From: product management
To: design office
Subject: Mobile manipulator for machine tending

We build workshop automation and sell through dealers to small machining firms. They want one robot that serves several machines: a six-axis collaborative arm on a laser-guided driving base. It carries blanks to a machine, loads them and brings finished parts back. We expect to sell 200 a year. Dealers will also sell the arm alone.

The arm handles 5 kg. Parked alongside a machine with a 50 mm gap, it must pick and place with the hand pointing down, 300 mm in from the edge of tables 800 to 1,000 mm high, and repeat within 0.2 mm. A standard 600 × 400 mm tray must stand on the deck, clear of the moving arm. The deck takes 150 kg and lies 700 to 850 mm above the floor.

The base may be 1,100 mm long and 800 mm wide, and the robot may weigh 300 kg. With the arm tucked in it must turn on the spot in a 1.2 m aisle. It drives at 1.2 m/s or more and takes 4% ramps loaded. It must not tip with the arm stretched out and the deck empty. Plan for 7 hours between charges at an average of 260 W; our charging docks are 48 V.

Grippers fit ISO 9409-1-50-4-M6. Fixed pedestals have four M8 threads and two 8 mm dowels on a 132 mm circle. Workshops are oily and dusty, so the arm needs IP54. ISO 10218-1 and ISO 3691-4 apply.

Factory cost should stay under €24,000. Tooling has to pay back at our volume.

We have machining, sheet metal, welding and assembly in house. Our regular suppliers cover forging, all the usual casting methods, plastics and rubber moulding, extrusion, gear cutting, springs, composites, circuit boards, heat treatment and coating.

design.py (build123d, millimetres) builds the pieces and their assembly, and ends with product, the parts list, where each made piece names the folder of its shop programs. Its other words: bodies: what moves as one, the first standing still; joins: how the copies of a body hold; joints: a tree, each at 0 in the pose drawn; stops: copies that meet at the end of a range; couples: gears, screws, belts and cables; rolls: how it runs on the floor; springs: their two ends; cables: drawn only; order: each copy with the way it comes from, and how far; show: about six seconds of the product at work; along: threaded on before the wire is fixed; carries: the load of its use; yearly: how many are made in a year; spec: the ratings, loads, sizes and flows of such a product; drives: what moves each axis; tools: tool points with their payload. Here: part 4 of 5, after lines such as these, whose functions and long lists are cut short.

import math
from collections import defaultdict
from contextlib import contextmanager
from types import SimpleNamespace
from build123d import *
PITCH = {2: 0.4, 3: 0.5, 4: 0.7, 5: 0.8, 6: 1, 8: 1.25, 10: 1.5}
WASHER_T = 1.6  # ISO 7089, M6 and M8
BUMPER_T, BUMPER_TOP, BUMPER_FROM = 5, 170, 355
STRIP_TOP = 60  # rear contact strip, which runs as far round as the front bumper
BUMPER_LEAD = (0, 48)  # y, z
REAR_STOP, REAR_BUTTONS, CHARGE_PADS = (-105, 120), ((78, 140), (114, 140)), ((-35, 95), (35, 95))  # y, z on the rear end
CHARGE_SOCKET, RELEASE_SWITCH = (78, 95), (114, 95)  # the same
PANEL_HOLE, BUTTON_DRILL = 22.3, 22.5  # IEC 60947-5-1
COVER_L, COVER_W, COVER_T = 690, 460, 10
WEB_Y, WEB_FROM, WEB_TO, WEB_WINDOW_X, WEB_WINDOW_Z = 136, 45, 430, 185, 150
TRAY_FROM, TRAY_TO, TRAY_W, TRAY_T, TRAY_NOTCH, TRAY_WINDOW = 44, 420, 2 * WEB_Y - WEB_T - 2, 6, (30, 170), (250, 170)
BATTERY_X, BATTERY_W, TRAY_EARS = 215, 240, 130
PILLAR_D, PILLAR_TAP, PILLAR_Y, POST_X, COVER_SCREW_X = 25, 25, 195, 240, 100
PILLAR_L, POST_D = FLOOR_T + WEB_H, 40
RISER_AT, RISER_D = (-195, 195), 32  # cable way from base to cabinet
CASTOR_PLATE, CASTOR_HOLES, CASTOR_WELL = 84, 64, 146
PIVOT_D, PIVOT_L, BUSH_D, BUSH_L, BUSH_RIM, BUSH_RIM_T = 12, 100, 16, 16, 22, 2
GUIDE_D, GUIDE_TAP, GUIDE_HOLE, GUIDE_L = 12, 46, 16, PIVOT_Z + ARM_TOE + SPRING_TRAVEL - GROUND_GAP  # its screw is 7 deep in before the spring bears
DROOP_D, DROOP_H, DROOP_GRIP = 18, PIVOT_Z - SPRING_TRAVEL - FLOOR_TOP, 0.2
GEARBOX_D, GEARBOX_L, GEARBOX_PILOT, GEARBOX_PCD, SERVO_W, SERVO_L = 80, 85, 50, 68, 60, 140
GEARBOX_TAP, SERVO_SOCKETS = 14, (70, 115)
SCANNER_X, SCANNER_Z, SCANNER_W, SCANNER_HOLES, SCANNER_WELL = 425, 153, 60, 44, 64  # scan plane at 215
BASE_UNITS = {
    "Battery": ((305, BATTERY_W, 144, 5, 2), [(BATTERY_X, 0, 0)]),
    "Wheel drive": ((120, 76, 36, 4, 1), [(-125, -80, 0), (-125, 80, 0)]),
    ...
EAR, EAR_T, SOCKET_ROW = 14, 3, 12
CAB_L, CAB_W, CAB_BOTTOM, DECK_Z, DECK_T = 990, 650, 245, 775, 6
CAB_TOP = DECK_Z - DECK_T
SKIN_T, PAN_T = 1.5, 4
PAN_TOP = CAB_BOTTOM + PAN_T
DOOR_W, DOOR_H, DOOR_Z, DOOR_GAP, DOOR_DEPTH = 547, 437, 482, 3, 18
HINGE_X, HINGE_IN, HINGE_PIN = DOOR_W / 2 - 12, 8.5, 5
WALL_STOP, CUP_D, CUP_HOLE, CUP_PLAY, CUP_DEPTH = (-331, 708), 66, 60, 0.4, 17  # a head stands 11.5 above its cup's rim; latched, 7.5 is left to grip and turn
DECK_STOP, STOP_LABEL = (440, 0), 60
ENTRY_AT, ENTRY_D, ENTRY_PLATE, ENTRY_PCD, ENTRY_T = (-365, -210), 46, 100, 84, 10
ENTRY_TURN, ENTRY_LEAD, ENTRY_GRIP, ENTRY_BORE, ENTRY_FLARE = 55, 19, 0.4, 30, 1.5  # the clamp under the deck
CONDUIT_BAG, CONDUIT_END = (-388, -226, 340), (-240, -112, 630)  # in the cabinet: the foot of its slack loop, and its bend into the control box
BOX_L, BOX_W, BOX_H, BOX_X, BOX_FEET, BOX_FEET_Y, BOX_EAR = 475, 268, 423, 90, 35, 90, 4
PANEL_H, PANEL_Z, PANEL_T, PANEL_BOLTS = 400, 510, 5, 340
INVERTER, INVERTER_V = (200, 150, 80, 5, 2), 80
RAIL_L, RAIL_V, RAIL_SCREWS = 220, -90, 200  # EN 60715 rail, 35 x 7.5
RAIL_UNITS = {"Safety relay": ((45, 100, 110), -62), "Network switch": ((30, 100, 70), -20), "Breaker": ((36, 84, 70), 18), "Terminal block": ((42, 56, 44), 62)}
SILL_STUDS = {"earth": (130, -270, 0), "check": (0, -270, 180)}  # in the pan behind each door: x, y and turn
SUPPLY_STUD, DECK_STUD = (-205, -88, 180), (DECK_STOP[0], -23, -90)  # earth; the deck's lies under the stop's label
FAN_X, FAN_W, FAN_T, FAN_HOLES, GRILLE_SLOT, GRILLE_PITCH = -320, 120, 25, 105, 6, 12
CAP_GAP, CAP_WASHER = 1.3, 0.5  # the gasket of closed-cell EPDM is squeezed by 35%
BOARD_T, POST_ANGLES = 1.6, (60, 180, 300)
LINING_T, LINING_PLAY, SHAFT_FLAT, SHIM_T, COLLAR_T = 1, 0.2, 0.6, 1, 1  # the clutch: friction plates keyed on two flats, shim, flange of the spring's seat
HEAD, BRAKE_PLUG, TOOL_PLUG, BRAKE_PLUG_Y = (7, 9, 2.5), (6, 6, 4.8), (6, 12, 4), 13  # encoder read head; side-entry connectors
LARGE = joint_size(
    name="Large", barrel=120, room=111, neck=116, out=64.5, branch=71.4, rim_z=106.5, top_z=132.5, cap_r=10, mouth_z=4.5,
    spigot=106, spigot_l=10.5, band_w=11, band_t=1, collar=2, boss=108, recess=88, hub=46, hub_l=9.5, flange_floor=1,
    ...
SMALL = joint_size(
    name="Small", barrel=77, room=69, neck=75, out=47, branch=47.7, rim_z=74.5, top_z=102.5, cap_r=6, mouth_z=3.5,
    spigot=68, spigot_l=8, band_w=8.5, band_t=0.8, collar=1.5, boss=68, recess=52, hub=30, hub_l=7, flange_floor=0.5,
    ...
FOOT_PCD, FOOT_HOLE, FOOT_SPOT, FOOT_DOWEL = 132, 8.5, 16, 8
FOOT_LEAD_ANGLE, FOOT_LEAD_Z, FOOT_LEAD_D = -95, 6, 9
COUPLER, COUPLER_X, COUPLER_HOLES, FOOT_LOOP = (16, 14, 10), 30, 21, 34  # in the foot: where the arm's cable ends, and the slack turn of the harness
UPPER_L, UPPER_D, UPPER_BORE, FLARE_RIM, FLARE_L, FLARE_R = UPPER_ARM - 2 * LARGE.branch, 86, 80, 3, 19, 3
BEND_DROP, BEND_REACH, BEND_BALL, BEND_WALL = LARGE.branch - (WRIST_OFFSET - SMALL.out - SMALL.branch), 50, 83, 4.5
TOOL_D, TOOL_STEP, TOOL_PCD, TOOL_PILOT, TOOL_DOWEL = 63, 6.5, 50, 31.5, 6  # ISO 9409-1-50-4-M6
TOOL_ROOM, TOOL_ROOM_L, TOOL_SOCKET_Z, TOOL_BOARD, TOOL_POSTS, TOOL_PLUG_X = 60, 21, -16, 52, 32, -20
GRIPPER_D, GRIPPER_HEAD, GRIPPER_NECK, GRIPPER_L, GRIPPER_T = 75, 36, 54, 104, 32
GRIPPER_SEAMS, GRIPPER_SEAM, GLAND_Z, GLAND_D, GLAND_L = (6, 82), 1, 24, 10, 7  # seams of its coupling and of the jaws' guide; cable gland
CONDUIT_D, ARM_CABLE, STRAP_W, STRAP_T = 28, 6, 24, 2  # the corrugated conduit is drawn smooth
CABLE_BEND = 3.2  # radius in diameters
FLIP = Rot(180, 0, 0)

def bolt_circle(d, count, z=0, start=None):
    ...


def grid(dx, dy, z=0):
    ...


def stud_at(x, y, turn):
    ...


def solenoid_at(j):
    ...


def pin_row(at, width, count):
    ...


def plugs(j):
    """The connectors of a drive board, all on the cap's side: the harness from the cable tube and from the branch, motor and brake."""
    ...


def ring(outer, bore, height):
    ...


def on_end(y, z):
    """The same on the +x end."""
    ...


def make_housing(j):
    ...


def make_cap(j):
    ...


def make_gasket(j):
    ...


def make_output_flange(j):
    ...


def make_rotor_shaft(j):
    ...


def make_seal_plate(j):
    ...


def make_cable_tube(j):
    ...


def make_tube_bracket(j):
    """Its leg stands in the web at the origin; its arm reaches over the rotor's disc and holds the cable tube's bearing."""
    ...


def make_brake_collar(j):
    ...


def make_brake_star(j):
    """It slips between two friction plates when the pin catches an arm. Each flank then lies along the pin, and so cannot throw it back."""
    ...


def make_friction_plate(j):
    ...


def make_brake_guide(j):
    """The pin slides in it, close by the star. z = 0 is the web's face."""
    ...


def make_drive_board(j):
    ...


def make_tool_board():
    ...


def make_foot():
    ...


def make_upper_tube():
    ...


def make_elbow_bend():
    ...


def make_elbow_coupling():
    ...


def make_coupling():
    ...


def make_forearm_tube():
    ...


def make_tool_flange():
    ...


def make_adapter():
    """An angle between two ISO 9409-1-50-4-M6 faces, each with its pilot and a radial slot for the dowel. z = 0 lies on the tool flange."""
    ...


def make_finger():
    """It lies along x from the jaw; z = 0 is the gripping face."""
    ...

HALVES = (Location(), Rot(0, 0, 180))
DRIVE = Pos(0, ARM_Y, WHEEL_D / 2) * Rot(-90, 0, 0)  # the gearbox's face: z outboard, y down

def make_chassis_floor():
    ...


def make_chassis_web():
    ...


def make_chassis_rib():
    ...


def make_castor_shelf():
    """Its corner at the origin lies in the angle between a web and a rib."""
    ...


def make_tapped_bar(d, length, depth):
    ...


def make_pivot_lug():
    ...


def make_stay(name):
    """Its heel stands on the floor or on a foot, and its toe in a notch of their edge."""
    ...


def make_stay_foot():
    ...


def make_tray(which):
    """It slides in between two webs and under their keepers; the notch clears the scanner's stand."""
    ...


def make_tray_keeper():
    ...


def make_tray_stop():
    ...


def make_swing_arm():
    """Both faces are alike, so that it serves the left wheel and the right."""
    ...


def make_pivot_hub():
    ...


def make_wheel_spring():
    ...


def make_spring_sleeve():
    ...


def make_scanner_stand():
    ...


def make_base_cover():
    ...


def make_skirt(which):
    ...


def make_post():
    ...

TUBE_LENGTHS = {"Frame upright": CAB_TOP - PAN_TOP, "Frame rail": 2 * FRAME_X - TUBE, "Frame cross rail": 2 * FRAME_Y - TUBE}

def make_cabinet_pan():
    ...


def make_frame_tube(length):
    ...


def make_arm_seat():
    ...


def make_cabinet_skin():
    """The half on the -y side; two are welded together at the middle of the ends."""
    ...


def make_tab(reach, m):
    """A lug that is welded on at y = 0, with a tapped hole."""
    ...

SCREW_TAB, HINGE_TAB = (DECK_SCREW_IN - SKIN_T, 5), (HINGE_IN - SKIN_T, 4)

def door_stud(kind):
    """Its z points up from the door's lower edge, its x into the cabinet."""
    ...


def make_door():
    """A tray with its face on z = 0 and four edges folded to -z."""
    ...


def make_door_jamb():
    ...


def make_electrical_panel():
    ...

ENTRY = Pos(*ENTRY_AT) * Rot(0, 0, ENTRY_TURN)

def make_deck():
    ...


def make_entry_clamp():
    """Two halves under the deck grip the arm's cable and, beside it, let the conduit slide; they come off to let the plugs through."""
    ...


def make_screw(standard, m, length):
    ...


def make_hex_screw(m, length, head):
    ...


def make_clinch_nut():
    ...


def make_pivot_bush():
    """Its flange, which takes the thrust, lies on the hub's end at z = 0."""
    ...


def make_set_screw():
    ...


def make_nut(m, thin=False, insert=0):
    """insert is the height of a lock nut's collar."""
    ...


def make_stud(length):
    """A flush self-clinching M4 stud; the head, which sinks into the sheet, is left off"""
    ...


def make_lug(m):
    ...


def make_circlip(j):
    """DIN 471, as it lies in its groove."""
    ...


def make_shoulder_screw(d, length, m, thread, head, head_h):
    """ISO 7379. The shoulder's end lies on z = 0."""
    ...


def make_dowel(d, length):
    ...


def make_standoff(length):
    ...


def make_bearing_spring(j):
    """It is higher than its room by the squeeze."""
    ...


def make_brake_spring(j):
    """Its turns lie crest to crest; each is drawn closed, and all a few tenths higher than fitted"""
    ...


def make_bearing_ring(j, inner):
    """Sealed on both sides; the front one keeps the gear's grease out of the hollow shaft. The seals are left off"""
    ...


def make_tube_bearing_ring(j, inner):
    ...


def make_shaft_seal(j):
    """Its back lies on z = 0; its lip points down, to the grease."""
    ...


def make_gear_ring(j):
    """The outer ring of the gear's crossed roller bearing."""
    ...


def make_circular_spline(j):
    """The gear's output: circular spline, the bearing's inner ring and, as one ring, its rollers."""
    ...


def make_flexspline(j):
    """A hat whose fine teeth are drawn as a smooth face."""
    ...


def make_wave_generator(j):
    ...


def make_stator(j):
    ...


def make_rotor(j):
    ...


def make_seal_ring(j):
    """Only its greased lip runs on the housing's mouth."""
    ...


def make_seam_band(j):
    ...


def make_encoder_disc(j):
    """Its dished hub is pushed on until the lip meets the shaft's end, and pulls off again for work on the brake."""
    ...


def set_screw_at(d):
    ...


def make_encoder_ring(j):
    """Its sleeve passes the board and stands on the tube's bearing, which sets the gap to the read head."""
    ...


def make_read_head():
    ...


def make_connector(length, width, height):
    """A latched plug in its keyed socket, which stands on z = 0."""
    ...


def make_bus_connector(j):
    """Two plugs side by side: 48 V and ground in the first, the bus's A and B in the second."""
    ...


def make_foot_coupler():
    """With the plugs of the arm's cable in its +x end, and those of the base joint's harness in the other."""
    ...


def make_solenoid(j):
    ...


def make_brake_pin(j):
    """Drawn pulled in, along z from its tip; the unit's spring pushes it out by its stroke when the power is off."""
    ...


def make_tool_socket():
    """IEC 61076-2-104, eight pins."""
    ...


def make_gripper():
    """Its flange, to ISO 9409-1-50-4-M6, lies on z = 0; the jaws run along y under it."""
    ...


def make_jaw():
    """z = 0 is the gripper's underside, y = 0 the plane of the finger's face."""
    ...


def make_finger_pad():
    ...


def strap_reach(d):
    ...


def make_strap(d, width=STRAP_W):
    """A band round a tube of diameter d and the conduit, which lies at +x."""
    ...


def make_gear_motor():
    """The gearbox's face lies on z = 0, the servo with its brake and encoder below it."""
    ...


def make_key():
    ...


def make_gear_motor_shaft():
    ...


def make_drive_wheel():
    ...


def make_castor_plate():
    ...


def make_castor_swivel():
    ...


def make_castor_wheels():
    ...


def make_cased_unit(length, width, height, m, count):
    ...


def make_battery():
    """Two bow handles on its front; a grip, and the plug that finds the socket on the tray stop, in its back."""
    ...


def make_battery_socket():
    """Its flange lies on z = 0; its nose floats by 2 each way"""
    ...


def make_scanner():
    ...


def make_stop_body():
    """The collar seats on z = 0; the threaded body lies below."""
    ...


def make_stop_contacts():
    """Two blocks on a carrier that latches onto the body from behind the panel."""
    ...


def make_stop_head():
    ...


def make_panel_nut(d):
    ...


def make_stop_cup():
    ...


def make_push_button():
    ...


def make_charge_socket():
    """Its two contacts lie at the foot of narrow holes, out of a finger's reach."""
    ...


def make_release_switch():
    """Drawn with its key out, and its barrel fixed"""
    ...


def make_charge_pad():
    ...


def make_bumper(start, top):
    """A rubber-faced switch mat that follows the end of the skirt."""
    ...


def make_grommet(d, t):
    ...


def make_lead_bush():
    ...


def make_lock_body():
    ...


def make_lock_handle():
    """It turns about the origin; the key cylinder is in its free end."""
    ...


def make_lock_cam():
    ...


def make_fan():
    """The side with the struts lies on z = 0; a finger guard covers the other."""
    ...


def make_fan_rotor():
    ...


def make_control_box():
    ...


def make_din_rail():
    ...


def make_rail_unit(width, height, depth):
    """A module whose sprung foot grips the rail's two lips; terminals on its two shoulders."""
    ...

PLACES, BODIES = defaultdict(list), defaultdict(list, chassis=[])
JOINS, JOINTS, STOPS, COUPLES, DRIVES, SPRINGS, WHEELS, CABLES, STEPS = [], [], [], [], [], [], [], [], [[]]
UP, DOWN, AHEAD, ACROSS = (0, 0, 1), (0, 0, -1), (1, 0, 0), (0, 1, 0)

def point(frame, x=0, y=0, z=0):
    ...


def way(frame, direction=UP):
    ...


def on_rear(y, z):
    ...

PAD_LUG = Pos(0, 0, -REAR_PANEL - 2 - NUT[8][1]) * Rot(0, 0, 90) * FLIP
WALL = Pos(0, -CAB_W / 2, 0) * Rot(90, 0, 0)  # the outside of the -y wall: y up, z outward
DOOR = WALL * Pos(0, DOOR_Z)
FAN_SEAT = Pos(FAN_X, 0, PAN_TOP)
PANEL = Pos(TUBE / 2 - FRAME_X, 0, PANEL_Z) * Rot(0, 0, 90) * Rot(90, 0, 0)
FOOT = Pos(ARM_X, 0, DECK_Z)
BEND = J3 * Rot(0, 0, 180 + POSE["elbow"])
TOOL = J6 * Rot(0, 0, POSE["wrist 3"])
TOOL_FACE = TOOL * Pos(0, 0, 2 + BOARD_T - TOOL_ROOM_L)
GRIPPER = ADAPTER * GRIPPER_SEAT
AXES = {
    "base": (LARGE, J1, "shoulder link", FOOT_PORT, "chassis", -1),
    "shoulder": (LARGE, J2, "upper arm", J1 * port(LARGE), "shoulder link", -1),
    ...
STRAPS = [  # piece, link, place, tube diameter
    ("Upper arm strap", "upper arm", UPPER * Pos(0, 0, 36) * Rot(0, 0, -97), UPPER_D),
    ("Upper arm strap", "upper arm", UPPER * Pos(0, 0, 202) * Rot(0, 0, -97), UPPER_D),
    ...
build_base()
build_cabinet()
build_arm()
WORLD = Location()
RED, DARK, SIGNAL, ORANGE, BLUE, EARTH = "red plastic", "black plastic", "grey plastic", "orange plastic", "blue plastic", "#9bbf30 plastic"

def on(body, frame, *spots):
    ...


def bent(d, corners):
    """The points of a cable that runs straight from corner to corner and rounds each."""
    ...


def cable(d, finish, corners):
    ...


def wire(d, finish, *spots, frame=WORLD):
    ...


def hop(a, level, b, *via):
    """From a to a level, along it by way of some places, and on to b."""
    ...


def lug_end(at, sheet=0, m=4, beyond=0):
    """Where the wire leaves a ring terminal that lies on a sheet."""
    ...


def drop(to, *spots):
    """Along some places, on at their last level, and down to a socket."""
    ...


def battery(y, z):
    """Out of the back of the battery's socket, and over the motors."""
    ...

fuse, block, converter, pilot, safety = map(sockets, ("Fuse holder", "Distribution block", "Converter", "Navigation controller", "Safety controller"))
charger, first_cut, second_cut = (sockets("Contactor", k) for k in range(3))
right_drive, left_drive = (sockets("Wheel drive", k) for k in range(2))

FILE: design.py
def wire_power():
    wire(8, RED, *drop(fuse(1, 0), *battery(-15, -4)))
    wire(8, DARK, *drop(block(1, 6), *battery(15, -4)))
    wire(4, BLUE, *drop(pilot(-1, -42), *battery(-15, 8)))
    for d, finish, start, level, end in (
            (8, RED, fuse(-1, -2), 96, block(1, -44)), (8, RED, block(1, -20), 124, first_cut(1, 6)), (8, RED, first_cut(-1, 6), 124, second_cut(1, 4)),
            (5, RED, second_cut(-1, 8), 116, left_drive(-1, -28)), (5, DARK, block(1, 28), 92, left_drive(-1, 4)), (4, BLUE, pilot(1, -28), 108, left_drive(-1, -14)),
            (5, RED, second_cut(-1, 14), 116, right_drive(-1, 6)), (5, DARK, block(1, -36), 92, right_drive(-1, 18)), (4, BLUE, pilot(-1, -48), 98, right_drive(-1, -10)),
            (5, DARK, block(-1, -48), 88, converter(-1, 8)), (4, DARK, converter(1, -4), 100, pilot(1, 48)), (4, DARK, converter(1, 6), 102, safety(-1, -20)),
            (5, RED, charger(1, 2), 114, block(1, -2)), (3, SIGNAL, pilot(1, -40), 110, charger(1, 16))):
        wire(d, finish, *hop(start, level, end))
    for finish, pad, end in zip((DARK, RED), CHARGE_PADS, (block(-1, -36), charger(-1, 10))):
        start = lug_end(on_rear(*pad) * PAD_LUG, m=8)
        wire(5, finish, *hop(start, 134, end, (-400, start[1] / 2)))
    for side, half, starts in zip(("left", "right"), HALVES, ((left_drive(1, 4), left_drive(1, -24)), (right_drive(1, -6), right_drive(1, 28)))):
        for start, d, finish, z in zip(starts, (7, 5), (ORANGE, "green plastic"), SERVO_SOCKETS):
            route = hop(start, 156, point(half * DRIVE, 0, -SERVO_W / 2 - 12, -GEARBOX_L - z))
            cable(d, finish, on("chassis", WORLD, *route[:2]) + on(side + " swing arm", WORLD, *route[2:]))


def wire_rescue():
    """The charge socket and the brake release, which work without any controller."""
    def release(n):
        return [point(on_rear(*RELEASE_SWITCH), 0, 4 * n - 6, -back) for back in (32, 56 - 4 * n)]

    for finish, aside, end in ((RED, -4, block(-1, 8)), (DARK, 4, block(-1, 22))):
        start, turn = (point(on_rear(*CHARGE_SOCKET), 0, aside, -back) for back in (32, 54 - aside))
        wire(5, finish, start, *hop(turn, 146 + aside, end, (-385, turn[1])))
    for (start, turn), level, end in ((release(0), 162, left_drive(-1, 22)), (release(1), 174, right_drive(-1, -26)), (release(3), 182, safety(-1, 30))):
        wire(3, SIGNAL, start, *hop(turn, level, end, (-370, turn[1])))
    (start, turn), (end, back) = release(2), battery(15, 8)
    wire(3, RED, start, turn, *[(x, y, 178) for x, y in (turn[:2], (-125, turn[1]), (-125, end[1]))], back, end)


def wire_safety():
    for start, level, end in ((safety(1, -4), 100, left_drive(-1, 10)), (safety(1, -22), 102, right_drive(-1, 30)),  # safe torque off
                              (safety(1, -16), 114, first_cut(1, 14)), (safety(1, 18), 112, second_cut(1, 12)),  # coils and mirror contacts
                              (safety(1, -28), 98, pilot(1, -8))):  # the call to brake, and the state
        wire(4, SIGNAL, *hop(start, level, end))
    aisle, back = (BATTERY_W + TRAY_W + 2) / 4, SCANNER_X - SCANNER_W / 2  # between the battery and a web
    for s, front, rear in ((1, safety(1, -10), safety(-1, -12)), (-1, pilot(-1, -34), pilot(1, 38))):  # each scanner's safe outputs and supply, and its data
        wire(5, SIGNAL, *drop(front, *[(x, s * y, 168) for x, y in ((back, 8), (back - 19, 8), (back - 19, aisle), (-125, aisle))]))
        wire(5, SIGNAL, *drop(rear, (-back, s * 8, 176), (19 - back, s * 8, 176)))
    front, rear = on_end(*BUMPER_LEAD), on_rear(*BUMPER_LEAD)
    x, _, z = point(front, z=-105)
    wire(3, SIGNAL, point(front), (x, 0, z), *hop((x, aisle - 14, z), 178, safety(1, 30), (x - 17, aisle), (-125, aisle)))
    wire(3, SIGNAL, point(rear), *hop((-x, 0, z), 96, safety(-1, -26)))
    wire(4, SIGNAL, *hop(point(on_rear(*REAR_STOP), 5, 19, -CUP_DEPTH - 38), 152, safety(-1, 16)))
    for n, finish in enumerate((RED, DARK)):
        power, reset = (point(on_rear(*button), 0, 9, 5 * n - 27) for button in REAR_BUTTONS)
        wire(1.6, finish, *drop(power, *battery(0, 6 + 3 * n)))
        wire(1.6, finish, *hop(reset, 156 + 6 * n, safety(-1, 14 * n - 30)))


def rail_terminal(name, offset, row):
    """In the panel's frame; row is 1 on the upper shoulder, -1 on the lower."""
    (_, height, depth), u = RAIL_UNITS[name]
    return u + offset, RAIL_V + row * (height / 2 - 7), PANEL_T + 0.7 * depth


def into_panel(spot, level):
    return [point(PANEL, *spot[:2], level), point(PANEL, *spot)]


def wire_cabinet():
    def inverter(offset):
        return SOCKET_ROW - INVERTER[0] / 2, INVERTER_V + offset, PANEL_T + INVERTER[2] - 2

    def box(u, v):
        return u, v, BOX_X - BOX_L / 2 - PANEL.position.X

    risers = [(8, DARK, block(1, 42), 6, rail_terminal("Breaker", 0, -1), 130),
              (5, DARK, converter(1, -12), -2, rail_terminal("Terminal block", 0, -1), 130),
              (5, BLUE, pilot(1, -16), -14, rail_terminal("Network switch", 7, -1), 100),
              (5, SIGNAL, safety(-1, 24), -6, rail_terminal("Safety relay", -10, -1), 130),
              (5, SIGNAL, safety(1, 12), 16, box(80, -195), 230)]
    for (d, finish, start, rise, end, level), lane in zip(risers, bolt_circle(15, len(risers), start=0)):
        x, y, _ = point(Pos(*RISER_AT) * lane)
        arrival = into_panel(end, level)
        wire(d, finish, *hop(start, WEB_WINDOW_Z + rise, (x, y, arrival[0][2]), (x, 105)), *arrival)
    wire(8, DARK, *hop(rail_terminal("Breaker", 0, 1), 125, inverter(-55)), frame=PANEL)
    wire(7, DARK, *hop(inverter(60), 190, box(-20, 60)), frame=PANEL)
    pan = Pos(0, 0, PAN_TOP)
    out, end = into_panel(inverter(40), 165)[::-1], lug_end(pan * stud_at(*SUPPLY_STUD))
    wire(3, EARTH, *out, (out[1][0], *end[1:]), end)
    low, high = pan * stud_at(*DECK_STUD), stud_at(*DECK_STUD) * Pos(0, 0, CAB_TOP) * FLIP
    wire(3, EARTH, lug_end(low), lug_end(low, beyond=30), lug_end(high, beyond=30), lug_end(high))
    for side, half in zip(("right", "left"), HALVES):
        for kind, d, finish, inward, aside, rise in (("earth", 3, EARTH, 30, 30, 80), ("check", 2, "steel", 120, 110, 0)):
            door, sill = half * DOOR * door_stud(kind), pan * half * stud_at(*SILL_STUDS[kind])
            a, b = lug_end(door, SKIN_T, beyond=inward), lug_end(sill, beyond=aside)
            loop = hop(a, a[2] + rise, b)[1:] if rise else [(b[0], a[1], b[2]), b]
            cable(d, finish, on(side + " door", WORLD, lug_end(door, SKIN_T), a) + on("chassis", WORLD, *loop, lug_end(sill)))
    wire(5, SIGNAL, *hop(rail_terminal("Safety relay", 15, -1), 112, box(-47, -195)), frame=PANEL)
    wire(5, BLUE, *hop(rail_terminal("Network switch", -7, -1), 100, box(-27, -195)), frame=PANEL)
    wire(3, DARK, *hop(rail_terminal("Terminal block", -12, 1), 82, rail_terminal("Network switch", 0, 1), (0, RAIL_V + 15)), frame=PANEL)
    wire(3, DARK, *hop(rail_terminal("Terminal block", 0, 1), 136, rail_terminal("Safety relay", 16, 1)), frame=PANEL)
    feed = into_panel(rail_terminal("Terminal block", 12, -1), FAN_X - PANEL.position.X)
    wire(3, DARK, point(FAN_SEAT, 0, FAN_W / 2 - 0.5, 12), (*feed[0][:2], PAN_TOP + 12), *feed)
    level, lane = WALL_STOP[1], 150
    stops = [(half * WALL * Pos(*WALL_STOP, -CUP_DEPTH), reach) for half, reach in zip(HALVES, (120, 240))] + [(Pos(*DECK_STOP, DECK_Z + 1), DECK_Z + 1 - level)]
    for (at, reach), offset in zip(stops, (-16, 4, -6)):
        arrival = into_panel(rail_terminal("Safety relay", offset, 1), lane)
        wire(4, SIGNAL, point(at, z=-46), point(at, z=-reach), (*arrival[0][:2], level), *arrival)


def through_tube(axis, d, aside=0):
    """From a drive board over to the axis and down the cable tube, which the two slim plugs of each end pass one after the other."""
    j, at, link, *_ = AXES[axis]
    plug = point(plugs(j)["tube"], z=j.plug[2])
    return on(link, at, *hop(plug, plug[2] + CABLE_BEND * d + 0.2, (0, -aside))[:-1])


def through_branch(axis, d):
    """From a drive board past its flat and down to the middle of the branch."""
    j, at, link, *_ = AXES[axis]
    plug = point(plugs(j)["branch"], z=j.plug[2])
    return on(link, at, *hop(plug, plug[2] + CABLE_BEND * d + 0.2, (min(j.sleeve + j.harness + 2, j.room - j.harness) / 2, 0, j.out)))


def in_strap(k, z=0, out=0, heading=UP):
    """A point of the conduit in a strap, or z along from it and further out."""
    _, link, at, d = STRAPS[k]
    return [link, point(at, strap_reach(d) + out, 0, z), way(at, heading)]


def hanging(body, *spots):
    return [[body, list(spot)] for spot in spots]


def conduit():
    """From the control box it hangs in a loop, which pays out 500 through the deck as the base winds it on."""
    bag = on("chassis", WORLD, (BOX_X - BOX_L / 2, *CONDUIT_END[1:]), CONDUIT_END, (*CONDUIT_END[:2], CONDUIT_BAG[2]), CONDUIT_BAG, (*ENTRY_AT, DECK_Z))
    through = [
        *bent(CONDUIT_D, bag), *hanging("chassis", (-359, -183, 835), (-388, -105, 858)),
        *hanging("shoulder link", (-440, 0, 870), (-448, 100, 893)), in_strap(0, -38, 22, (-1, 0, 1)), in_strap(0), in_strap(1),
        *hanging("upper arm", (-420, 106, 1172), (-442, 50, 1113), (-457, -25, 1048)),
        *hanging("forearm", (-451, -70, 1098), (-418, -80, 1174), (-345, -62, 1238)), in_strap(2), in_strap(3),
        *hanging("forearm", (53, -80, 1192), (98, -60, 1070)),
        *hanging("wrist 2 link", (62, -22, 963), (9, 8, 1054), (40, -10, 1140)), in_strap(4, 62, 14, (-0.4, 0, -1)), in_strap(4, heading=DOWN),
        *hanging("tool link", (163, 110, 1208))]
    for k, spot in enumerate(through):
        if len(spot) == 2:
            spot.append(way(WORLD, Vector(through[min(k + 1, len(through) - 1)][1]) - Vector(through[k - 1][1])))
    return through


def wire_joint(j, at, link):
    """The motor's three cores rise past the board's flat, and the brake's two round its rim, to their plugs on top."""
    span = 2 * CABLE_BEND * j.motor_lead + 0.1
    for finish, pin in zip((RED, BLUE, DARK), pin_row(plugs(j)["motor"], j.motor_plug[1], 3)):
        x, y, z = point(pin, z=j.motor_plug[2])
        under = j.web_top + j.post / 2
        cable(j.motor_lead, finish, on(link, at, (x - j.plug_out, y, j.stack_top + j.winding), (x - j.plug_out, y, under), *hop((x + span, y, under), z + span / 2, (x, y, z))))
    entry, rim = j.post + BOARD_T + 2.6, math.sqrt((j.board_d / 2 + 1) ** 2 - BRAKE_PLUG_Y ** 2) - j.solenoid_x
    for finish, s in ((RED, -0.5), (DARK, 0.5)):
        x, y, under = -2 - s, BRAKE_PLUG_Y + s, entry - 2 * CABLE_BEND - 0.1
        cable(1, finish, on(link, at * solenoid_at(j), (x, 0, j.solenoid_h), (x, 0, under), (x, y, under), (rim, y, under), (rim, y, entry),
                            (j.brake_plug_x - j.solenoid_x + BRAKE_PLUG[0] / 2, y, entry)))


def wire_arm():
    large, small, aside, box_x = LARGE.harness, SMALL.harness, 1, BOX_X - BOX_L / 2
    x, y, _ = point(ENTRY, ENTRY_LEAD)
    bush = FOOT * Rot(0, 0, FOOT_LEAD_ANGLE) * Pos(0, 0, FOOT_LEAD_Z)
    wire(ARM_CABLE, "light grey plastic", point(bush, COUPLER_X + COUPLER[0] / 2), point(bush, 105), (x, y, DECK_Z + 15), (x, y, 660), (-220, -110, 660), (box_x, -110, 660))
    slack = [(0, 0), (0, -FOOT_LOOP), (-FOOT_LOOP, -FOOT_LOOP), (-FOOT_LOOP, 0), (COUPLER_X - COUPLER[0] / 2, 0)]
    cable(large, ORANGE, through_tube("base", large) + on("chassis", bush, *slack))
    cable(large, ORANGE, through_branch("base", large) + through_tube("shoulder", large)[::-1])
    cable(large, ORANGE, through_branch("shoulder", large) + through_branch("elbow", large)[::-1])
    cable(small, ORANGE, through_tube("elbow", small) + on("forearm", BEND, (0, 0, -BEND_DROP)) + through_branch("wrist 1", small)[::-1])
    for inner, outer in (("wrist 1", "wrist 2"), ("wrist 2", "wrist 3")):
        cable(small, ORANGE, through_tube(inner, small, aside) + through_branch(outer, small)[::-1])
    cable(small, ORANGE, through_tube("wrist 3", small, aside) + on("tool link", TOOL_FACE, (0, 0, SMALL.plug[2])))
    cable(2.5, SIGNAL, on("tool link", TOOL, (TOOL_PLUG_X - TOOL_PLUG[0] / 2, 0, TOOL_SOCKET_Z), (8 - SMALL.neck / 2, 0, TOOL_SOCKET_Z)))
    for j, at, link, *_ in AXES.values():
        wire_joint(j, at, link)
    sleeve = conduit()
    CABLES.append({"d": CONDUIT_D, "finish": DARK, "through": sleeve})
    mouth = Vector(sleeve[-1][1])
    turn = mouth + Vector(sleeve[-1][2]) * 18
    last = bent(4, on("tool link", WORLD, mouth, turn) + on("tool link", GRIPPER, (0, GRIPPER_D / 2 + 32, -GLAND_Z), (0, GRIPPER_D / 2 + GLAND_L, -GLAND_Z)))
    CABLES.append({"d": 4, "finish": DARK, "through": sleeve + last[1:]})


wire_power()
wire_rescue()
wire_safety()
wire_cabinet()
wire_arm()


def reach(base, shoulder, elbow, turn, tilt=0):
    """A pose of the arm in which wrist 2 stays plumb."""
    return {"base": base, "shoulder": shoulder, "elbow": elbow, "wrist 1": shoulder + elbow, "wrist 2": turn, "wrist 3": tilt}


def grip(opening):
    return {"left finger": opening, "right finger": opening}


# ================================================================ the product
def copies(piece, shape):
    return [at * shape for at in PLACES[piece]]


def made(folder, material, finish, **words):
    return {"folder": folder, "material": material, "finish": finish, **words}


def bought(name, material, finish, grams, **words):
    return {"bought": name, "material": material, "finish": finish, "grams": grams, **words}


def tapped(d, mouths, depth, pitch=None):
    return [{"male": False, "d": d, "pitch": pitch or PITCH[d], "from": point(at), "to": point(at, z=-depth)} for at in mouths]


def threaded(d, start, end, pitch=None):
    return [{"male": True, "d": d, "pitch": pitch or PITCH[d], "from": [0, 0, start], "to": [0, 0, end]}]


STEEL, SHEET, FREE_CUTTING, WROUGHT, CAST = "mild steel S235", "steel DC01", "free-cutting steel 11SMnPb30", "aluminium 6061-T6", "aluminium A356"
BLACK, IVORY, GREY = "#18181a paint", "#c4c3b6 paint", "#6e7070 paint"
LARGE_GEAR = "strain wave reducer, hollow hat unit 25 with crossed roller bearing, 100 to 1, 67 N m, peak 157 N m"
SMALL_GEAR = "strain wave reducer, hollow hat unit 14 with crossed roller bearing, 100 to 1, 7.8 N m, peak 28 N m"
LARGE_MOTOR = "frameless torque motor 85 x 13, bore 51, 1.4 N m, wound for 3100 rpm at 48 V, 0.12 N m/A"
SMALL_MOTOR = "frameless torque motor 50 x 8, bore 26, 0.25 N m, 48 V, 0.074 N m/A"
LARGE_SOLENOID = "pin brake solenoid 12 V, 4 W to pull in and 1 W to hold, frame 20 x 13 x 14, pin 5, stroke 4, with its spring"
SMALL_SOLENOID = "pin brake solenoid 12 V, 4 W to pull in and 1 W to hold, frame 13 x 10 x 12, pin 3, stroke 3, with its spring"
LARGE_STEADY = "thin ball bearing 6703 ZZ, 17 x 23 x 4"
SMALL_STEADY = "thin ball bearing 6700 ZZ, 10 x 15 x 4"
HAND = "parallel gripper with servo motor 24 V 0.6 A, stroke 50, 130 N, self-locking, RS-485"
CASTOR = "twin-wheel swivel castor 75, tapped plate 84 x 84, 200 kg"
GEAR_MOTOR = "servo motor 48 V 400 W 3000 rpm with brake, encoder and planetary gearbox 16 to 1 for a wheel load of 2500 N"
STOP = "emergency stop button 22 mm, 40 mm head, twist release, 2 NC, for panels to 7 mm"
LOCK = "swing-handle cabinet lock 140 x 36, quarter turn"
FAN = "axial fan 120 x 120 x 25, 24 V 4 W, 135 m3/h, with finger guard"

if __name__ == "__main__":
    assembly = Compound(children=[
        *copies("Chassis floor", make_chassis_floor()),  # Chassis floor
        *copies("Chassis web", make_chassis_web()),  # Chassis web
        *copies("Chassis rib", make_chassis_rib()),  # Chassis rib
        *copies("Castor shelf", make_castor_shelf()),  # Castor shelf
        *copies("Pillar", make_tapped_bar(PILLAR_D, PILLAR_L, PILLAR_TAP)),  # Pillar
        *copies("Pivot lug", make_pivot_lug()),  # Pivot lug
        *copies("Skirt stay", make_stay("Skirt stay")),  # Skirt stay
        *copies("Short stay", make_stay("Short stay")),  # Short stay
        *copies("Centre stay", make_stay("Centre stay")),  # Centre stay
        *copies("Stay foot", make_stay_foot()),  # Stay foot
        *copies("Tray keeper", make_tray_keeper()),  # Tray keeper
        *copies("Tray stop", make_tray_stop()),  # Tray stop
        *copies("Scanner stand", make_scanner_stand()),  # Scanner stand

        *copies("Base cover", make_base_cover()),  # Base cover
        *copies("Battery tray", make_tray("Battery")),  # Battery tray
        *copies("Drive tray", make_tray("Drive")),  # Drive tray
        *copies("Swing arm", make_swing_arm()),  # Swing arm
        *copies("Pivot hub", make_pivot_hub()),  # Pivot hub
        *copies("Wheel spring", make_wheel_spring()),  # Wheel spring
        *copies("Spring sleeve", make_spring_sleeve()),  # Spring sleeve
        *copies("Guide post", make_tapped_bar(GUIDE_D, GUIDE_L, GUIDE_TAP)),  # Guide post
        *copies("Post", make_post()),  # Post
        *copies("Side skirt", make_skirt("side")),  # Side skirt
        *copies("Front skirt", make_skirt("front")),  # Front skirt
        *copies("Rear skirt", make_skirt("rear")),  # Rear skirt
        *copies("Cabinet pan", make_cabinet_pan()),  # Cabinet pan
        *copies("Cabinet skin", make_cabinet_skin()),  # Cabinet skin
        *copies("Arm seat", make_arm_seat()),  # Arm seat
        *copies("Door", make_door()),  # Door
        *copies("Door jamb", make_door_jamb()),  # Door jamb
        *copies("Frame upright", make_frame_tube(TUBE_LENGTHS["Frame upright"])),  # Frame upright
        *copies("Frame rail", make_frame_tube(TUBE_LENGTHS["Frame rail"])),  # Frame rail
        *copies("Frame cross rail", make_frame_tube(TUBE_LENGTHS["Frame cross rail"])),  # Frame cross rail
        *copies("Screw tab", make_tab(*SCREW_TAB)),  # Screw tab
        *copies("Hinge tab", make_tab(*HINGE_TAB)),  # Hinge tab
        *copies("Electrical panel", make_electrical_panel()),  # Electrical panel
        *copies("Entry clamp", make_entry_clamp()),  # Entry clamp
        *copies("Deck", make_deck()),  # Deck
        *copies("Foot", make_foot()),  # Foot
        *copies("Upper arm tube", make_upper_tube()),  # Upper arm tube
        *copies("Forearm tube", make_forearm_tube()),  # Forearm tube
        *copies("Forearm coupling", make_coupling()),  # Forearm coupling
        *copies("Elbow coupling", make_elbow_coupling()),  # Elbow coupling
        *copies("Tool flange", make_tool_flange()),  # Tool flange
        *copies("Adapter", make_adapter()),  # Adapter
        *copies("Finger", make_finger()),  # Finger
        *copies("Elbow bend", make_elbow_bend()),  # Elbow bend
        *copies("Tool board", make_tool_board()),  # Tool board
        *copies("Large housing", make_housing(LARGE)),  # Large housing
        *copies("Large cap", make_cap(LARGE)),  # Large cap
        *copies("Large cap gasket", make_gasket(LARGE)),  # Large cap gasket
        *copies("Large output flange", make_output_flange(LARGE)),  # Large output flange
        *copies("Large rotor shaft", make_rotor_shaft(LARGE)),  # Large rotor shaft
        *copies("Large cable tube", make_cable_tube(LARGE)),  # Large cable tube
        *copies("Large brake collar", make_brake_collar(LARGE)),  # Large brake collar
        *copies("Large brake star", make_brake_star(LARGE)),  # Large brake star
        *copies("Large friction plate", make_friction_plate(LARGE)),  # Large friction plate
        *copies("Large brake guide", make_brake_guide(LARGE)),  # Large brake guide
        *copies("Large seal plate", make_seal_plate(LARGE)),  # Large seal plate
        *copies("Large tube bracket", make_tube_bracket(LARGE)),  # Large tube bracket
        *copies("Large drive board", make_drive_board(LARGE)),  # Large drive board
        *copies("Large gear ring", make_gear_ring(LARGE)),  # Large gear ring
        *copies("Large circular spline", make_circular_spline(LARGE)),  # Large circular spline
        *copies("Large flexspline", make_flexspline(LARGE)),  # Large flexspline
        *copies("Large wave generator", make_wave_generator(LARGE)),  # Large wave generator
        *copies("Large stator", make_stator(LARGE)),  # Large stator
        *copies("Large rotor", make_rotor(LARGE)),  # Large rotor
        *copies("Large bearing inner ring", make_bearing_ring(LARGE, True)),  # Large bearing inner ring
        *copies("Large bearing outer ring", make_bearing_ring(LARGE, False)),  # Large bearing outer ring
        *copies("Large bearing spring", make_bearing_spring(LARGE)),  # Large bearing spring
        *copies("Large brake spring", make_brake_spring(LARGE)),  # Large brake spring
        *copies("Large brake shim", ring(LARGE.shim_d, LARGE.journal + 0.1, SHIM_T)),  # Large brake shim
        *copies("Large brake solenoid", make_solenoid(LARGE)),  # Large brake solenoid
        *copies("Large brake pin", make_brake_pin(LARGE)),  # Large brake pin
        *copies("Large circlip", make_circlip(LARGE)),  # Large circlip
        *copies("Large encoder disc", make_encoder_disc(LARGE)),  # Large encoder disc
        *copies("Large encoder ring", make_encoder_ring(LARGE)),  # Large encoder ring
        *copies("Large tube bearing inner ring", make_tube_bearing_ring(LARGE, True)),  # Large tube bearing inner ring
        *copies("Large tube bearing outer ring", make_tube_bearing_ring(LARGE, False)),  # Large tube bearing outer ring
        *copies("Large shaft seal", make_shaft_seal(LARGE)),  # Large shaft seal
        *copies("Large seal ring", make_seal_ring(LARGE)),  # Large seal ring
        *copies("Large seam band", make_seam_band(LARGE)),  # Large seam band
        *copies("Large bus connector", make_bus_connector(LARGE)),  # Large bus connector
        *copies("Large motor connector", make_connector(*LARGE.motor_plug)),  # Large motor connector
        *copies("Small housing", make_housing(SMALL)),  # Small housing
        *copies("Small cap", make_cap(SMALL)),  # Small cap
        *copies("Small cap gasket", make_gasket(SMALL)),  # Small cap gasket
        *copies("Small output flange", make_output_flange(SMALL)),  # Small output flange
        *copies("Small rotor shaft", make_rotor_shaft(SMALL)),  # Small rotor shaft
        *copies("Small cable tube", make_cable_tube(SMALL)),  # Small cable tube
        *copies("Small brake collar", make_brake_collar(SMALL)),  # Small brake collar
        *copies("Small brake star", make_brake_star(SMALL)),  # Small brake star
        *copies("Small friction plate", make_friction_plate(SMALL)),  # Small friction plate
        *copies("Small brake guide", make_brake_guide(SMALL)),  # Small brake guide
        *copies("Small seal plate", make_seal_plate(SMALL)),  # Small seal plate
        *copies("Small tube bracket", make_tube_bracket(SMALL)),  # Small tube bracket
        *copies("Small drive board", make_drive_board(SMALL)),  # Small drive board
        *copies("Small gear ring", make_gear_ring(SMALL)),  # Small gear ring
        *copies("Small circular spline", make_circular_spline(SMALL)),  # Small circular spline
        *copies("Small flexspline", make_flexspline(SMALL)),  # Small flexspline
        *copies("Small wave generator", make_wave_generator(SMALL)),  # Small wave generator
        *copies("Small stator", make_stator(SMALL)),  # Small stator
        *copies("Small rotor", make_rotor(SMALL)),  # Small rotor
        *copies("Small bearing inner ring", make_bearing_ring(SMALL, True)),  # Small bearing inner ring
        *copies("Small bearing outer ring", make_bearing_ring(SMALL, False)),  # Small bearing outer ring
        *copies("Small bearing spring", make_bearing_spring(SMALL)),  # Small bearing spring
        *copies("Small brake spring", make_brake_spring(SMALL)),  # Small brake spring
        *copies("Small brake shim", ring(SMALL.shim_d, SMALL.journal + 0.1, SHIM_T)),  # Small brake shim
        *copies("Small brake solenoid", make_solenoid(SMALL)),  # Small brake solenoid
        *copies("Small brake pin", make_brake_pin(SMALL)),  # Small brake pin
        *copies("Small circlip", make_circlip(SMALL)),  # Small circlip
        *copies("Small encoder disc", make_encoder_disc(SMALL)),  # Small encoder disc
        *copies("Small encoder ring", make_encoder_ring(SMALL)),  # Small encoder ring
        *copies("Small tube bearing inner ring", make_tube_bearing_ring(SMALL, True)),  # Small tube bearing inner ring
        *copies("Small tube bearing outer ring", make_tube_bearing_ring(SMALL, False)),  # Small tube bearing outer ring
        *copies("Small shaft seal", make_shaft_seal(SMALL)),  # Small shaft seal
        *copies("Small seal ring", make_seal_ring(SMALL)),  # Small seal ring
        *copies("Small seam band", make_seam_band(SMALL)),  # Small seam band
        *copies("Small bus connector", make_bus_connector(SMALL)),  # Small bus connector
        *copies("Small motor connector", make_connector(*SMALL.motor_plug)),  # Small motor connector
        *copies("Brake connector", make_connector(*BRAKE_PLUG)),  # Brake connector
        *copies("Tool connector", make_connector(*TOOL_PLUG)),  # Tool connector
        *copies("Foot coupler", make_foot_coupler()),  # Foot coupler
        *copies("Optical read head", make_read_head()),  # Optical read head
        *copies("Magnetic read head", make_read_head()),  # Magnetic read head
        *copies("Large standoff", make_standoff(LARGE.post)),  # Large standoff
        *copies("Small standoff", make_standoff(SMALL.post)),  # Small standoff
        *copies("Tool standoff", ring(6, 3.2, 2)),  # Tool standoff
        *copies("Tool socket", make_tool_socket()),  # Tool socket
        *copies("Tool dowel", make_dowel(TOOL_DOWEL, 10)),  # Tool dowel
        *copies("Foot dowel", make_dowel(FOOT_DOWEL, 14)),  # Foot dowel
        *copies("Lead bush", make_lead_bush()),  # Lead bush
        *copies("Gripper", make_gripper()),  # Gripper
        *copies("Gripper jaw", make_jaw()),  # Gripper jaw
        *copies("Upper arm strap", make_strap(UPPER_D)),  # Upper arm strap
        *copies("Forearm strap", make_strap(SMALL.neck)),  # Forearm strap
        *copies("Wrist strap", make_strap(SMALL.neck, 10)),  # Wrist strap
        *copies("Castor plate", make_castor_plate()),  # Castor plate
        *copies("Castor swivel", make_castor_swivel()),  # Castor swivel
        *copies("Castor wheels", make_castor_wheels()),  # Castor wheels
        *copies("Gear motor", make_gear_motor()),  # Gear motor
        *copies("Gear motor shaft", make_gear_motor_shaft()),  # Gear motor shaft
        *copies("Drive wheel", make_drive_wheel()),  # Drive wheel
        *copies("Key", make_key()),  # Key
        *copies("Hub washer", ring(30, 6.4, 3)),  # Hub washer
        *copies("Pivot bush", make_pivot_bush()),  # Pivot bush
        *copies("Pivot screw", make_shoulder_screw(PIVOT_D, PIVOT_L, 10, 16, 18, 9)),  # Pivot screw
        *copies("Hinge screw", make_shoulder_screw(HINGE_PIN, 6, 4, 8, 9, 4)),  # Hinge screw
        *copies("Hinge washer", ring(10, 5.2, DOOR_GAP - 0.1)),  # Hinge washer
        *copies("Pad washer", ring(24, 8.4, 2)),  # Pad washer
        *copies("Droop stop", ring(DROOP_D, GUIDE_D - DROOP_GRIP, DROOP_H)),  # Droop stop
        *copies("Finger pad", make_finger_pad()),  # Finger pad
        *copies("Earth lug", make_lug(4)),  # Earth lug
        *copies("Charge lug", make_lug(8)),  # Charge lug
        *copies("Rope eye", make_lug(4)),  # Rope eye
        *copies("Stop contacts", make_stop_contacts()),  # Stop contacts
        *copies("Stud", make_stud(12)),  # Stud
        *copies("Deck stud", make_stud(15)),  # Deck stud
        *copies("Set screw M3x6", make_set_screw()),  # Set screw M3x6
        *copies("Lock nut M4", make_nut(4, insert=1.8)),  # Lock nut M4
        *copies("Lock nut M10", make_nut(10, insert=3)),  # Lock nut M10
        *copies("Thin nut M8", make_nut(8, thin=True)),  # Thin nut M8
        *copies("Sealing washer", ring(7, 3.2, CAP_WASHER)),  # Sealing washer
        *copies("Washer M6", ring(12, 6.4, WASHER_T)),  # Washer M6
        *copies("Washer M8", ring(16, 8.4, WASHER_T)),  # Washer M8
        *copies("Clinch nut M6", make_clinch_nut()),  # Clinch nut M6
        *copies("Battery", make_battery()),  # Battery
        *copies("Battery socket", make_battery_socket()),  # Battery socket
        *copies("Wheel drive", make_cased_unit(*BASE_UNITS["Wheel drive"][0])),  # Wheel drive
        *copies("Navigation controller", make_cased_unit(*BASE_UNITS["Navigation controller"][0])),  # Navigation controller
        *copies("Safety controller", make_cased_unit(*BASE_UNITS["Safety controller"][0])),  # Safety controller
        *copies("Converter", make_cased_unit(*BASE_UNITS["Converter"][0])),  # Converter
        *copies("Contactor", make_cased_unit(*BASE_UNITS["Contactor"][0])),  # Contactor
        *copies("Fuse holder", make_cased_unit(*BASE_UNITS["Fuse holder"][0])),  # Fuse holder
        *copies("Distribution block", make_cased_unit(*BASE_UNITS["Distribution block"][0])),  # Distribution block
        *copies("Inverter", make_cased_unit(*INVERTER)),  # Inverter
        *copies("Safety relay", make_rail_unit(*RAIL_UNITS["Safety relay"][0])),  # Safety relay
        *copies("Network switch", make_rail_unit(*RAIL_UNITS["Network switch"][0])),  # Network switch
        *copies("Breaker", make_rail_unit(*RAIL_UNITS["Breaker"][0])),  # Breaker
        *copies("Terminal block", make_rail_unit(*RAIL_UNITS["Terminal block"][0])),  # Terminal block
        *copies("Mounting rail", make_din_rail()),  # Mounting rail
        *copies("Control box", make_control_box()),  # Control box
        *copies("Scanner", make_scanner()),  # Scanner
        *copies("Front bumper", make_bumper(BUMPER_FROM, BUMPER_TOP)),  # Front bumper
        *copies("Rear bumper", make_bumper(BUMPER_FROM, STRIP_TOP)),  # Rear bumper
        *copies("Stop body", make_stop_body()),  # Stop body
        *copies("Stop head", make_stop_head()),  # Stop head
        *copies("Panel nut", make_panel_nut(22)),  # Panel nut
        *copies("Stop cup", make_stop_cup()),  # Stop cup
        *copies("Cup nut", make_panel_nut(CUP_HOLE)),  # Cup nut
        *copies("Stop label", ring(STOP_LABEL, PANEL_HOLE, 1)),  # Stop label
        *copies("Push button", make_push_button()),  # Push button
        *copies("Charge socket", make_charge_socket()),  # Charge socket
        *copies("Release switch", make_release_switch()),  # Release switch
        *copies("Charge pad", make_charge_pad()),  # Charge pad
        *copies("Cover grommet", make_grommet(RISER_D, COVER_T)),  # Cover grommet
        *copies("Pan grommet", make_grommet(RISER_D, PAN_T)),  # Pan grommet
        *copies("Lock body", make_lock_body()),  # Lock body
        *copies("Lock handle", make_lock_handle()),  # Lock handle
        *copies("Lock cam", make_lock_cam()),  # Lock cam
        *copies("Fan", make_fan()),  # Fan
        *copies("Fan rotor", make_fan_rotor()),  # Fan rotor
        *copies("Button screw M3x6", make_screw("ISO7380", 3, 6)),  # Button screw M3x6
        *copies("Button screw M3x8", make_screw("ISO7380", 3, 8)),  # Button screw M3x8
        *copies("Button screw M4x6", make_screw("ISO7380", 4, 6)),  # Button screw M4x6
        *copies("Button screw M4x8", make_screw("ISO7380", 4, 8)),  # Button screw M4x8
        *copies("Button screw M4x12", make_screw("ISO7380", 4, 12)),  # Button screw M4x12
        *copies("Button screw M5x8", make_screw("ISO7380", 5, 8)),  # Button screw M5x8
        *copies("Button screw M5x12", make_screw("ISO7380", 5, 12)),  # Button screw M5x12
        *copies("Cap screw M2x6", make_screw("ISO4762", 2, 6)),  # Cap screw M2x6
        *copies("Cap screw M2x16", make_screw("ISO4762", 2, 16)),  # Cap screw M2x16
        *copies("Cap screw M3x10", make_screw("ISO4762", 3, 10)),  # Cap screw M3x10
        *copies("Cap screw M3x20", make_screw("ISO4762", 3, 20)),  # Cap screw M3x20
        *copies("Cap screw M3x25", make_screw("ISO4762", 3, 25)),  # Cap screw M3x25
        *copies("Cap screw M4x10", make_screw("ISO4762", 4, 10)),  # Cap screw M4x10
        *copies("Cap screw M4x12", make_screw("ISO4762", 4, 12)),  # Cap screw M4x12
        *copies("Cap screw M4x16", make_screw("ISO4762", 4, 16)),  # Cap screw M4x16
        *copies("Cap screw M4x30", make_screw("ISO4762", 4, 30)),  # Cap screw M4x30
        *copies("Cap screw M5x8", make_screw("ISO4762", 5, 8)),  # Cap screw M5x8
        *copies("Cap screw M5x12", make_screw("ISO4762", 5, 12)),  # Cap screw M5x12
        *copies("Cap screw M5x16", make_screw("ISO4762", 5, 16)),  # Cap screw M5x16
        *copies("Cap screw M6x16", make_screw("ISO4762", 6, 16)),  # Cap screw M6x16
        *copies("Cap screw M6x35", make_screw("ISO4762", 6, 35)),  # Cap screw M6x35
        *copies("Cap screw M8x16", make_screw("ISO4762", 8, 16)),  # Cap screw M8x16
        *copies("Cap screw M8x25", make_screw("ISO4762", 8, 25)),  # Cap screw M8x25
        *copies("Cap screw M8x80", make_screw("ISO4762", 8, 80)),  # Cap screw M8x80
        *copies("Hex screw M8x110", make_hex_screw(8, 110, 5.3)),  # Hex screw M8x110
        *copies("Nut M8", make_nut(8)),  # Nut M8
        *copies("Sunk screw M3x10", make_screw("ISO10642", 3, 10)),  # Sunk screw M3x10
        *copies("Sunk screw M4x10", make_screw("ISO10642", 4, 10)),  # Sunk screw M4x10
        *copies("Sunk screw M4x12", make_screw("ISO10642", 4, 12)),  # Sunk screw M4x12
        *copies("Sunk screw M4x16", make_screw("ISO10642", 4, 16)),  # Sunk screw M4x16
        *copies("Sunk screw M5x12", make_screw("ISO10642", 5, 12)),  # Sunk screw M5x12
        *copies("Sunk screw M8x25", make_screw("ISO10642", 8, 25)),  # Sunk screw M8x25
    ])

product = {
    "name": "Mobile manipulator",
    "yearly": 200,
    "pieces": {
        "Chassis floor": made("chassis_floor", STEEL, BLACK),
        "Chassis web": made("chassis_web", STEEL, BLACK),
        "Chassis rib": made("chassis_rib", STEEL, BLACK),
        "Castor shelf": made("castor_shelf", STEEL, BLACK),
        "Pillar": made("pillar", STEEL, BLACK),
        "Pivot lug": made("pivot_lug", STEEL, BLACK),
        "Skirt stay": made("skirt_stay", STEEL, BLACK),
        "Short stay": made("short_stay", STEEL, BLACK),
        "Centre stay": made("centre_stay", STEEL, BLACK),
        "Stay foot": made("stay_foot", STEEL, BLACK),
        "Tray keeper": made("tray_keeper", STEEL, BLACK),
        "Tray stop": made("tray_stop", STEEL, BLACK),
        "Scanner stand": made("scanner_stand", STEEL, BLACK),
        "Base cover": made("base_cover", STEEL, BLACK),
        "Battery tray": made("battery_tray", STEEL, "zinc steel"),
        "Drive tray": made("drive_tray", WROUGHT, "aluminium"),
        "Swing arm": made("swing_arm", WROUGHT, "aluminium"),
        "Pivot hub": made("pivot_hub", FREE_CUTTING, "blackened steel"),
        "Wheel spring": made("wheel_spring", "spring steel", "blackened steel"),
        "Spring sleeve": made("spring_sleeve", FREE_CUTTING, "zinc steel"),
        "Guide post": made("guide_post", STEEL, BLACK),
        "Post": made("post", FREE_CUTTING, "blackened steel"),
        "Side skirt": made("side_skirt", "ABS", "#0c0c0e plastic"),
        "Front skirt": made("front_skirt", "ABS", "#0c0c0e plastic"),
        "Rear skirt": made("rear_skirt", "ABS", "#0c0c0e plastic"),
        "Cabinet pan": made("cabinet_pan", STEEL, IVORY),
        "Cabinet skin": made("cabinet_skin", SHEET, IVORY),
        "Arm seat": made("arm_seat", STEEL, IVORY),
        "Door": made("door", SHEET, IVORY),
        "Door jamb": made("door_jamb", SHEET, IVORY),
        "Frame upright": made("frame_upright", STEEL, IVORY),
        "Frame rail": made("frame_rail", STEEL, IVORY),
        "Frame cross rail": made("frame_cross_rail", STEEL, IVORY),
        "Screw tab": made("screw_tab", STEEL, IVORY),
        "Hinge tab": made("hinge_tab", STEEL, IVORY),
        "Electrical panel": made("electrical_panel", STEEL, "zinc steel"),
        "Entry clamp": made("entry_clamp", "acetal (POM)", "black plastic"),
        "Deck": made("deck", WROUGHT, "aluminium"),
        "Foot": made("foot", WROUGHT, "aluminium"),
        "Upper arm tube": made("upper_arm_tube", WROUGHT, "aluminium"),
        "Forearm tube": made("forearm_tube", WROUGHT, "aluminium"),
        "Forearm coupling": made("forearm_coupling", WROUGHT, "aluminium"),
        "Elbow coupling": made("elbow_coupling", WROUGHT, "aluminium"),
        "Tool flange": made("tool_flange", WROUGHT, "aluminium"),
        "Adapter": made("adapter", WROUGHT, "aluminium"),
        "Finger": made("finger", WROUGHT, "aluminium"),
        "Elbow bend": made("elbow_bend", CAST, GREY),
        "Tool board": made("tool_board", "FR4", "green plastic"),
        "Large housing": made("large_housing", CAST, GREY),
        "Large cap": made("large_cap", "PC-ABS", "#9db8cc plastic"),
        "Large cap gasket": made("large_cap_gasket", "foam", "dark grey rubber"),
        "Large output flange": made("large_output_flange", WROUGHT, "aluminium"),
        "Large rotor shaft": made("large_rotor_shaft", "steel C45", "steel"),
        "Large cable tube": made("large_cable_tube", WROUGHT, "aluminium"),
        "Large brake collar": made("large_brake_collar", FREE_CUTTING, "blackened steel"),
        "Large brake star": made("large_brake_star", "steel C45", "blackened steel"),
        "Large friction plate": made("large_friction_plate", "phosphor bronze", "bronze"),
        "Large brake guide": made("large_brake_guide", "alloy steel 42CrMo4", "blackened steel"),
        "Large seal plate": made("large_seal_plate", WROUGHT, "aluminium"),
        "Large tube bracket": made("large_tube_bracket", WROUGHT, "aluminium"),
        "Large drive board": made("large_drive_board", "FR4", "green plastic"),
        "Large gear ring": bought(LARGE_GEAR, "bearing steel", "steel", 450),
        "Large circular spline": bought(LARGE_GEAR, "alloy steel", "steel", 570, threads=tapped(LARGE.screw, [at * FLIP for at in bolt_circle(LARGE.out_pcd, LARGE.out_screws, LARGE.gear_z, 0)], 7)),
        "Large flexspline": bought(LARGE_GEAR, "alloy steel", "steel", 125),
        "Large wave generator": bought(LARGE_GEAR, "bearing steel", "steel", 165),
        "Large stator": bought(LARGE_MOTOR, "laminated silicon steel, copper", "copper", 334),
        "Large rotor": bought(LARGE_MOTOR, "steel ring with neodymium magnets", "nickel", 120),
        "Large bearing inner ring": {"bought": "BEARING 6805"},
        "Large bearing outer ring": {"bought": "BEARING 6805"},
        "Large bearing spring": bought("wave spring washer 36.6 x 32.5 x 0.7, 50 N", "spring steel", "steel", 1.2, flexible=True),
        "Large brake spring": bought("crest-to-crest wave spring 36 x 25.8, four turns, free 7.2, 390 N at 3.8", "spring steel", "steel", 10, flexible=True),
        "Large brake shim": bought("shim ring 25 x 35 x 1, steel, DIN 988", "steel", "steel", 3.7),
        "Large brake solenoid": bought(LARGE_SOLENOID, "zinc steel", "zinc steel", 18),
        "Large brake pin": bought(LARGE_SOLENOID, "hardened steel", "steel", 4.8),
        "Large circlip": bought("shaft circlip DIN 471 25 x 1.2, groove 23.9 x 1.3", "spring steel", "blackened spring steel", 1.8),
        "Large encoder disc": bought("reflective optical encoder disc on a push-on hub, 46 mm", "aluminium", "aluminium", 7),
        "Large encoder ring": bought("absolute magnetic encoder ring on a set-screw hub, 34 mm, 19 bit", "stainless steel", "blackened steel", 22, threads=tapped(3, set_screw_at(LARGE.magnet_d), (LARGE.magnet_d - LARGE.tube_journal) / 2)),
        "Large tube bearing inner ring": bought(LARGE_STEADY, "bearing steel", "steel", 1.6),
        "Large tube bearing outer ring": bought(LARGE_STEADY, "bearing steel", "steel", 2.4),
        "Large shaft seal": bought("rotary shaft seal 30 x 40 x 4 for grease, springless lip", "rubber NBR", "black rubber", 3.5),
        "Large seal ring": bought("sliding face seal ring for a 108 seat, 2.8 high", "rubber NBR", "black rubber", 5),
        "Large seam band": bought("flat rubber sealing band for a 114 seat, 11 wide", "rubber EPDM", "#6a6c6c plastic", 5),
        "Large bus connector": bought("board socket with two keyed two-pole plugs of 5 x 6, for 15 A and for the bus, 60 V", "PA6, tinned brass contacts", "white plastic", 2),
        "Large motor connector": bought("keyed plug and board socket, three 20 A contacts, 60 V", "PA6, tinned brass contacts", "yellow plastic", 2),
        "Small housing": made("small_housing", CAST, GREY),
        "Small cap": made("small_cap", "PC-ABS", "#9db8cc plastic"),
        "Small cap gasket": made("small_cap_gasket", "foam", "dark grey rubber"),
        "Small output flange": made("small_output_flange", WROUGHT, "aluminium"),
        "Small rotor shaft": made("small_rotor_shaft", "steel C45", "steel"),
        "Small cable tube": made("small_cable_tube", WROUGHT, "aluminium"),
        "Small brake collar": made("small_brake_collar", FREE_CUTTING, "blackened steel"),
        "Small brake star": made("small_brake_star", "steel C45", "blackened steel"),
        "Small friction plate": made("small_friction_plate", "phosphor bronze", "bronze"),
        "Small brake guide": made("small_brake_guide", "alloy steel 42CrMo4", "blackened steel"),
        "Small seal plate": made("small_seal_plate", WROUGHT, "aluminium"),
        "Small tube bracket": made("small_tube_bracket", WROUGHT, "aluminium"),
        "Small drive board": made("small_drive_board", "FR4", "green plastic"),
        "Small gear ring": bought(SMALL_GEAR, "bearing steel", "steel", 155),
        "Small circular spline": bought(SMALL_GEAR, "alloy steel", "steel", 165, threads=tapped(SMALL.screw, [at * FLIP for at in bolt_circle(SMALL.out_pcd, SMALL.out_screws, SMALL.gear_z, 0)], 7)),
        "Small flexspline": bought(SMALL_GEAR, "alloy steel", "steel", 58),
        "Small wave generator": bought(SMALL_GEAR, "bearing steel", "steel", 32),
        "Small stator": bought(SMALL_MOTOR, "laminated silicon steel, copper", "copper", 85),
        "Small rotor": bought(SMALL_MOTOR, "steel ring with neodymium magnets", "nickel", 33),
        "Small bearing inner ring": {"bought": "BEARING 6802"},
        "Small bearing outer ring": {"bought": "BEARING 6802"},
        "Small bearing spring": bought("wave spring washer 23.6 x 19.5 x 0.4, 35 N", "spring steel", "steel", 0.4, flexible=True),
        "Small brake spring": bought("crest-to-crest wave spring 21 x 15.8, five turns, free 5.5, 130 N at 2.8", "spring steel", "steel", 2.2, flexible=True),
        "Small brake shim": bought("shim ring 15 x 21 x 1, steel, DIN 988", "steel", "steel", 1.3),
        "Small brake solenoid": bought(SMALL_SOLENOID, "zinc steel", "zinc steel", 8),
        "Small brake pin": bought(SMALL_SOLENOID, "hardened steel", "steel", 1.1),
        "Small circlip": bought("shaft circlip DIN 471 15 x 1, groove 14.3 x 1.1", "spring steel", "blackened spring steel", 0.7),
        "Small encoder disc": bought("reflective optical encoder disc on a push-on hub, 30 mm", "aluminium", "aluminium", 3),
        "Small encoder ring": bought("absolute magnetic encoder ring on a set-screw hub, 22 mm, 19 bit", "stainless steel", "blackened steel", 11, threads=tapped(3, set_screw_at(SMALL.magnet_d), (SMALL.magnet_d - SMALL.tube_journal) / 2)),
        "Small tube bearing inner ring": bought(SMALL_STEADY, "bearing steel", "steel", 0.7),
        "Small tube bearing outer ring": bought(SMALL_STEADY, "bearing steel", "steel", 1.2),
        "Small shaft seal": bought("rotary shaft seal 20 x 26 x 4 for grease, springless lip", "rubber NBR", "black rubber", 1.2),
        "Small seal ring": bought("sliding face seal ring for a 68 seat, 2.3 high", "rubber NBR", "black rubber", 2),
        "Small seam band": bought("flat rubber sealing band for a 73.4 seat, 8.5 wide", "rubber EPDM", "#6a6c6c plastic", 2),
        "Small bus connector": bought("board socket with two keyed two-pole plugs of 4 x 5, for 13 A and for the bus, 60 V", "PA6, tinned brass contacts", "white plastic", 0.8),
        "Small motor connector": bought("keyed plug and board socket, three 7 A contacts, 60 V", "PA6, tinned brass contacts", "yellow plastic", 0.8),
        "Brake connector": bought("keyed side-entry plug and board socket, two 1 A contacts", "PA6, tinned brass contacts", "white plastic", 0.3),
        "Tool connector": bought("keyed side-entry plug and board socket, eight 1 A contacts", "PA6, tinned brass contacts", "white plastic", 0.5),
        "Foot coupler": bought("screw-down coupler with two keyed two-pole plugs of 5 x 6 at each end, for 15 A and for the bus, 60 V", "PA6, tinned brass contacts", "white plastic", 4),
        "Optical read head": bought("reflective optical encoder read head, 3.3 V", "epoxy package, tinned copper pads", "black plastic", 0.3),
        "Magnetic read head": bought("absolute magnetic encoder read head, 3.3 V, SSI", "epoxy package, tinned copper pads", "black plastic", 0.3),
        "Large standoff": bought("male-female hexagon standoff M3 x 20 + 6, 5.5 across flats, steel", "steel", "zinc steel", 4.4, threads=threaded(3, -0.75, -6) + tapped(3, [Pos(0, 0, LARGE.post)], 6)),
        "Small standoff": bought("male-female hexagon standoff M3 x 18 + 6, 5.5 across flats, steel", "steel", "zinc steel", 4, threads=threaded(3, -0.75, -6) + tapped(3, [Pos(0, 0, SMALL.post)], 6)),
        "Tool standoff": bought("spacer sleeve 6 x 3.2 x 2, nylon", "PA6", "white plastic", 0.1),
        "Tool socket": bought("M8 panel socket, 8 pins, 30 V 1.5 A", "brass", "nickel", 5, threads=threaded(8, 0, -8, 1)),
        "Tool dowel": {"bought": "ISO2338 6x10"},
        "Foot dowel": {"bought": "ISO2338 8x14"},
        "Lead bush": bought("slit strain relief bush for a 6 mm cable in a 9 mm hole", "rubber NBR", "black rubber", 1.5),
        "Gripper": bought(HAND, "aluminium", "#2c2e30 paint", 950, threads=tapped(6, bolt_circle(TOOL_PCD, 4), 10)),
        "Gripper jaw": bought(HAND, "stainless steel", "steel", 25),
        "Upper arm strap": bought("hook-and-loop strap, 24 wide", "fabric", "black fabric", 8),
        "Forearm strap": bought("hook-and-loop strap, 24 wide", "fabric", "black fabric", 8),
        "Wrist strap": bought("hook-and-loop strap, 10 wide", "fabric", "black fabric", 3),
        "Castor plate": bought(CASTOR, "zinc steel", "zinc steel", 600, threads=tapped(8, grid(CASTOR_HOLES, CASTOR_HOLES), 8)),
        "Castor swivel": bought(CASTOR, "zinc steel", "zinc steel", 610),
        "Castor wheels": bought(CASTOR, "polyurethane on aluminium", "dark grey plastic", 480),
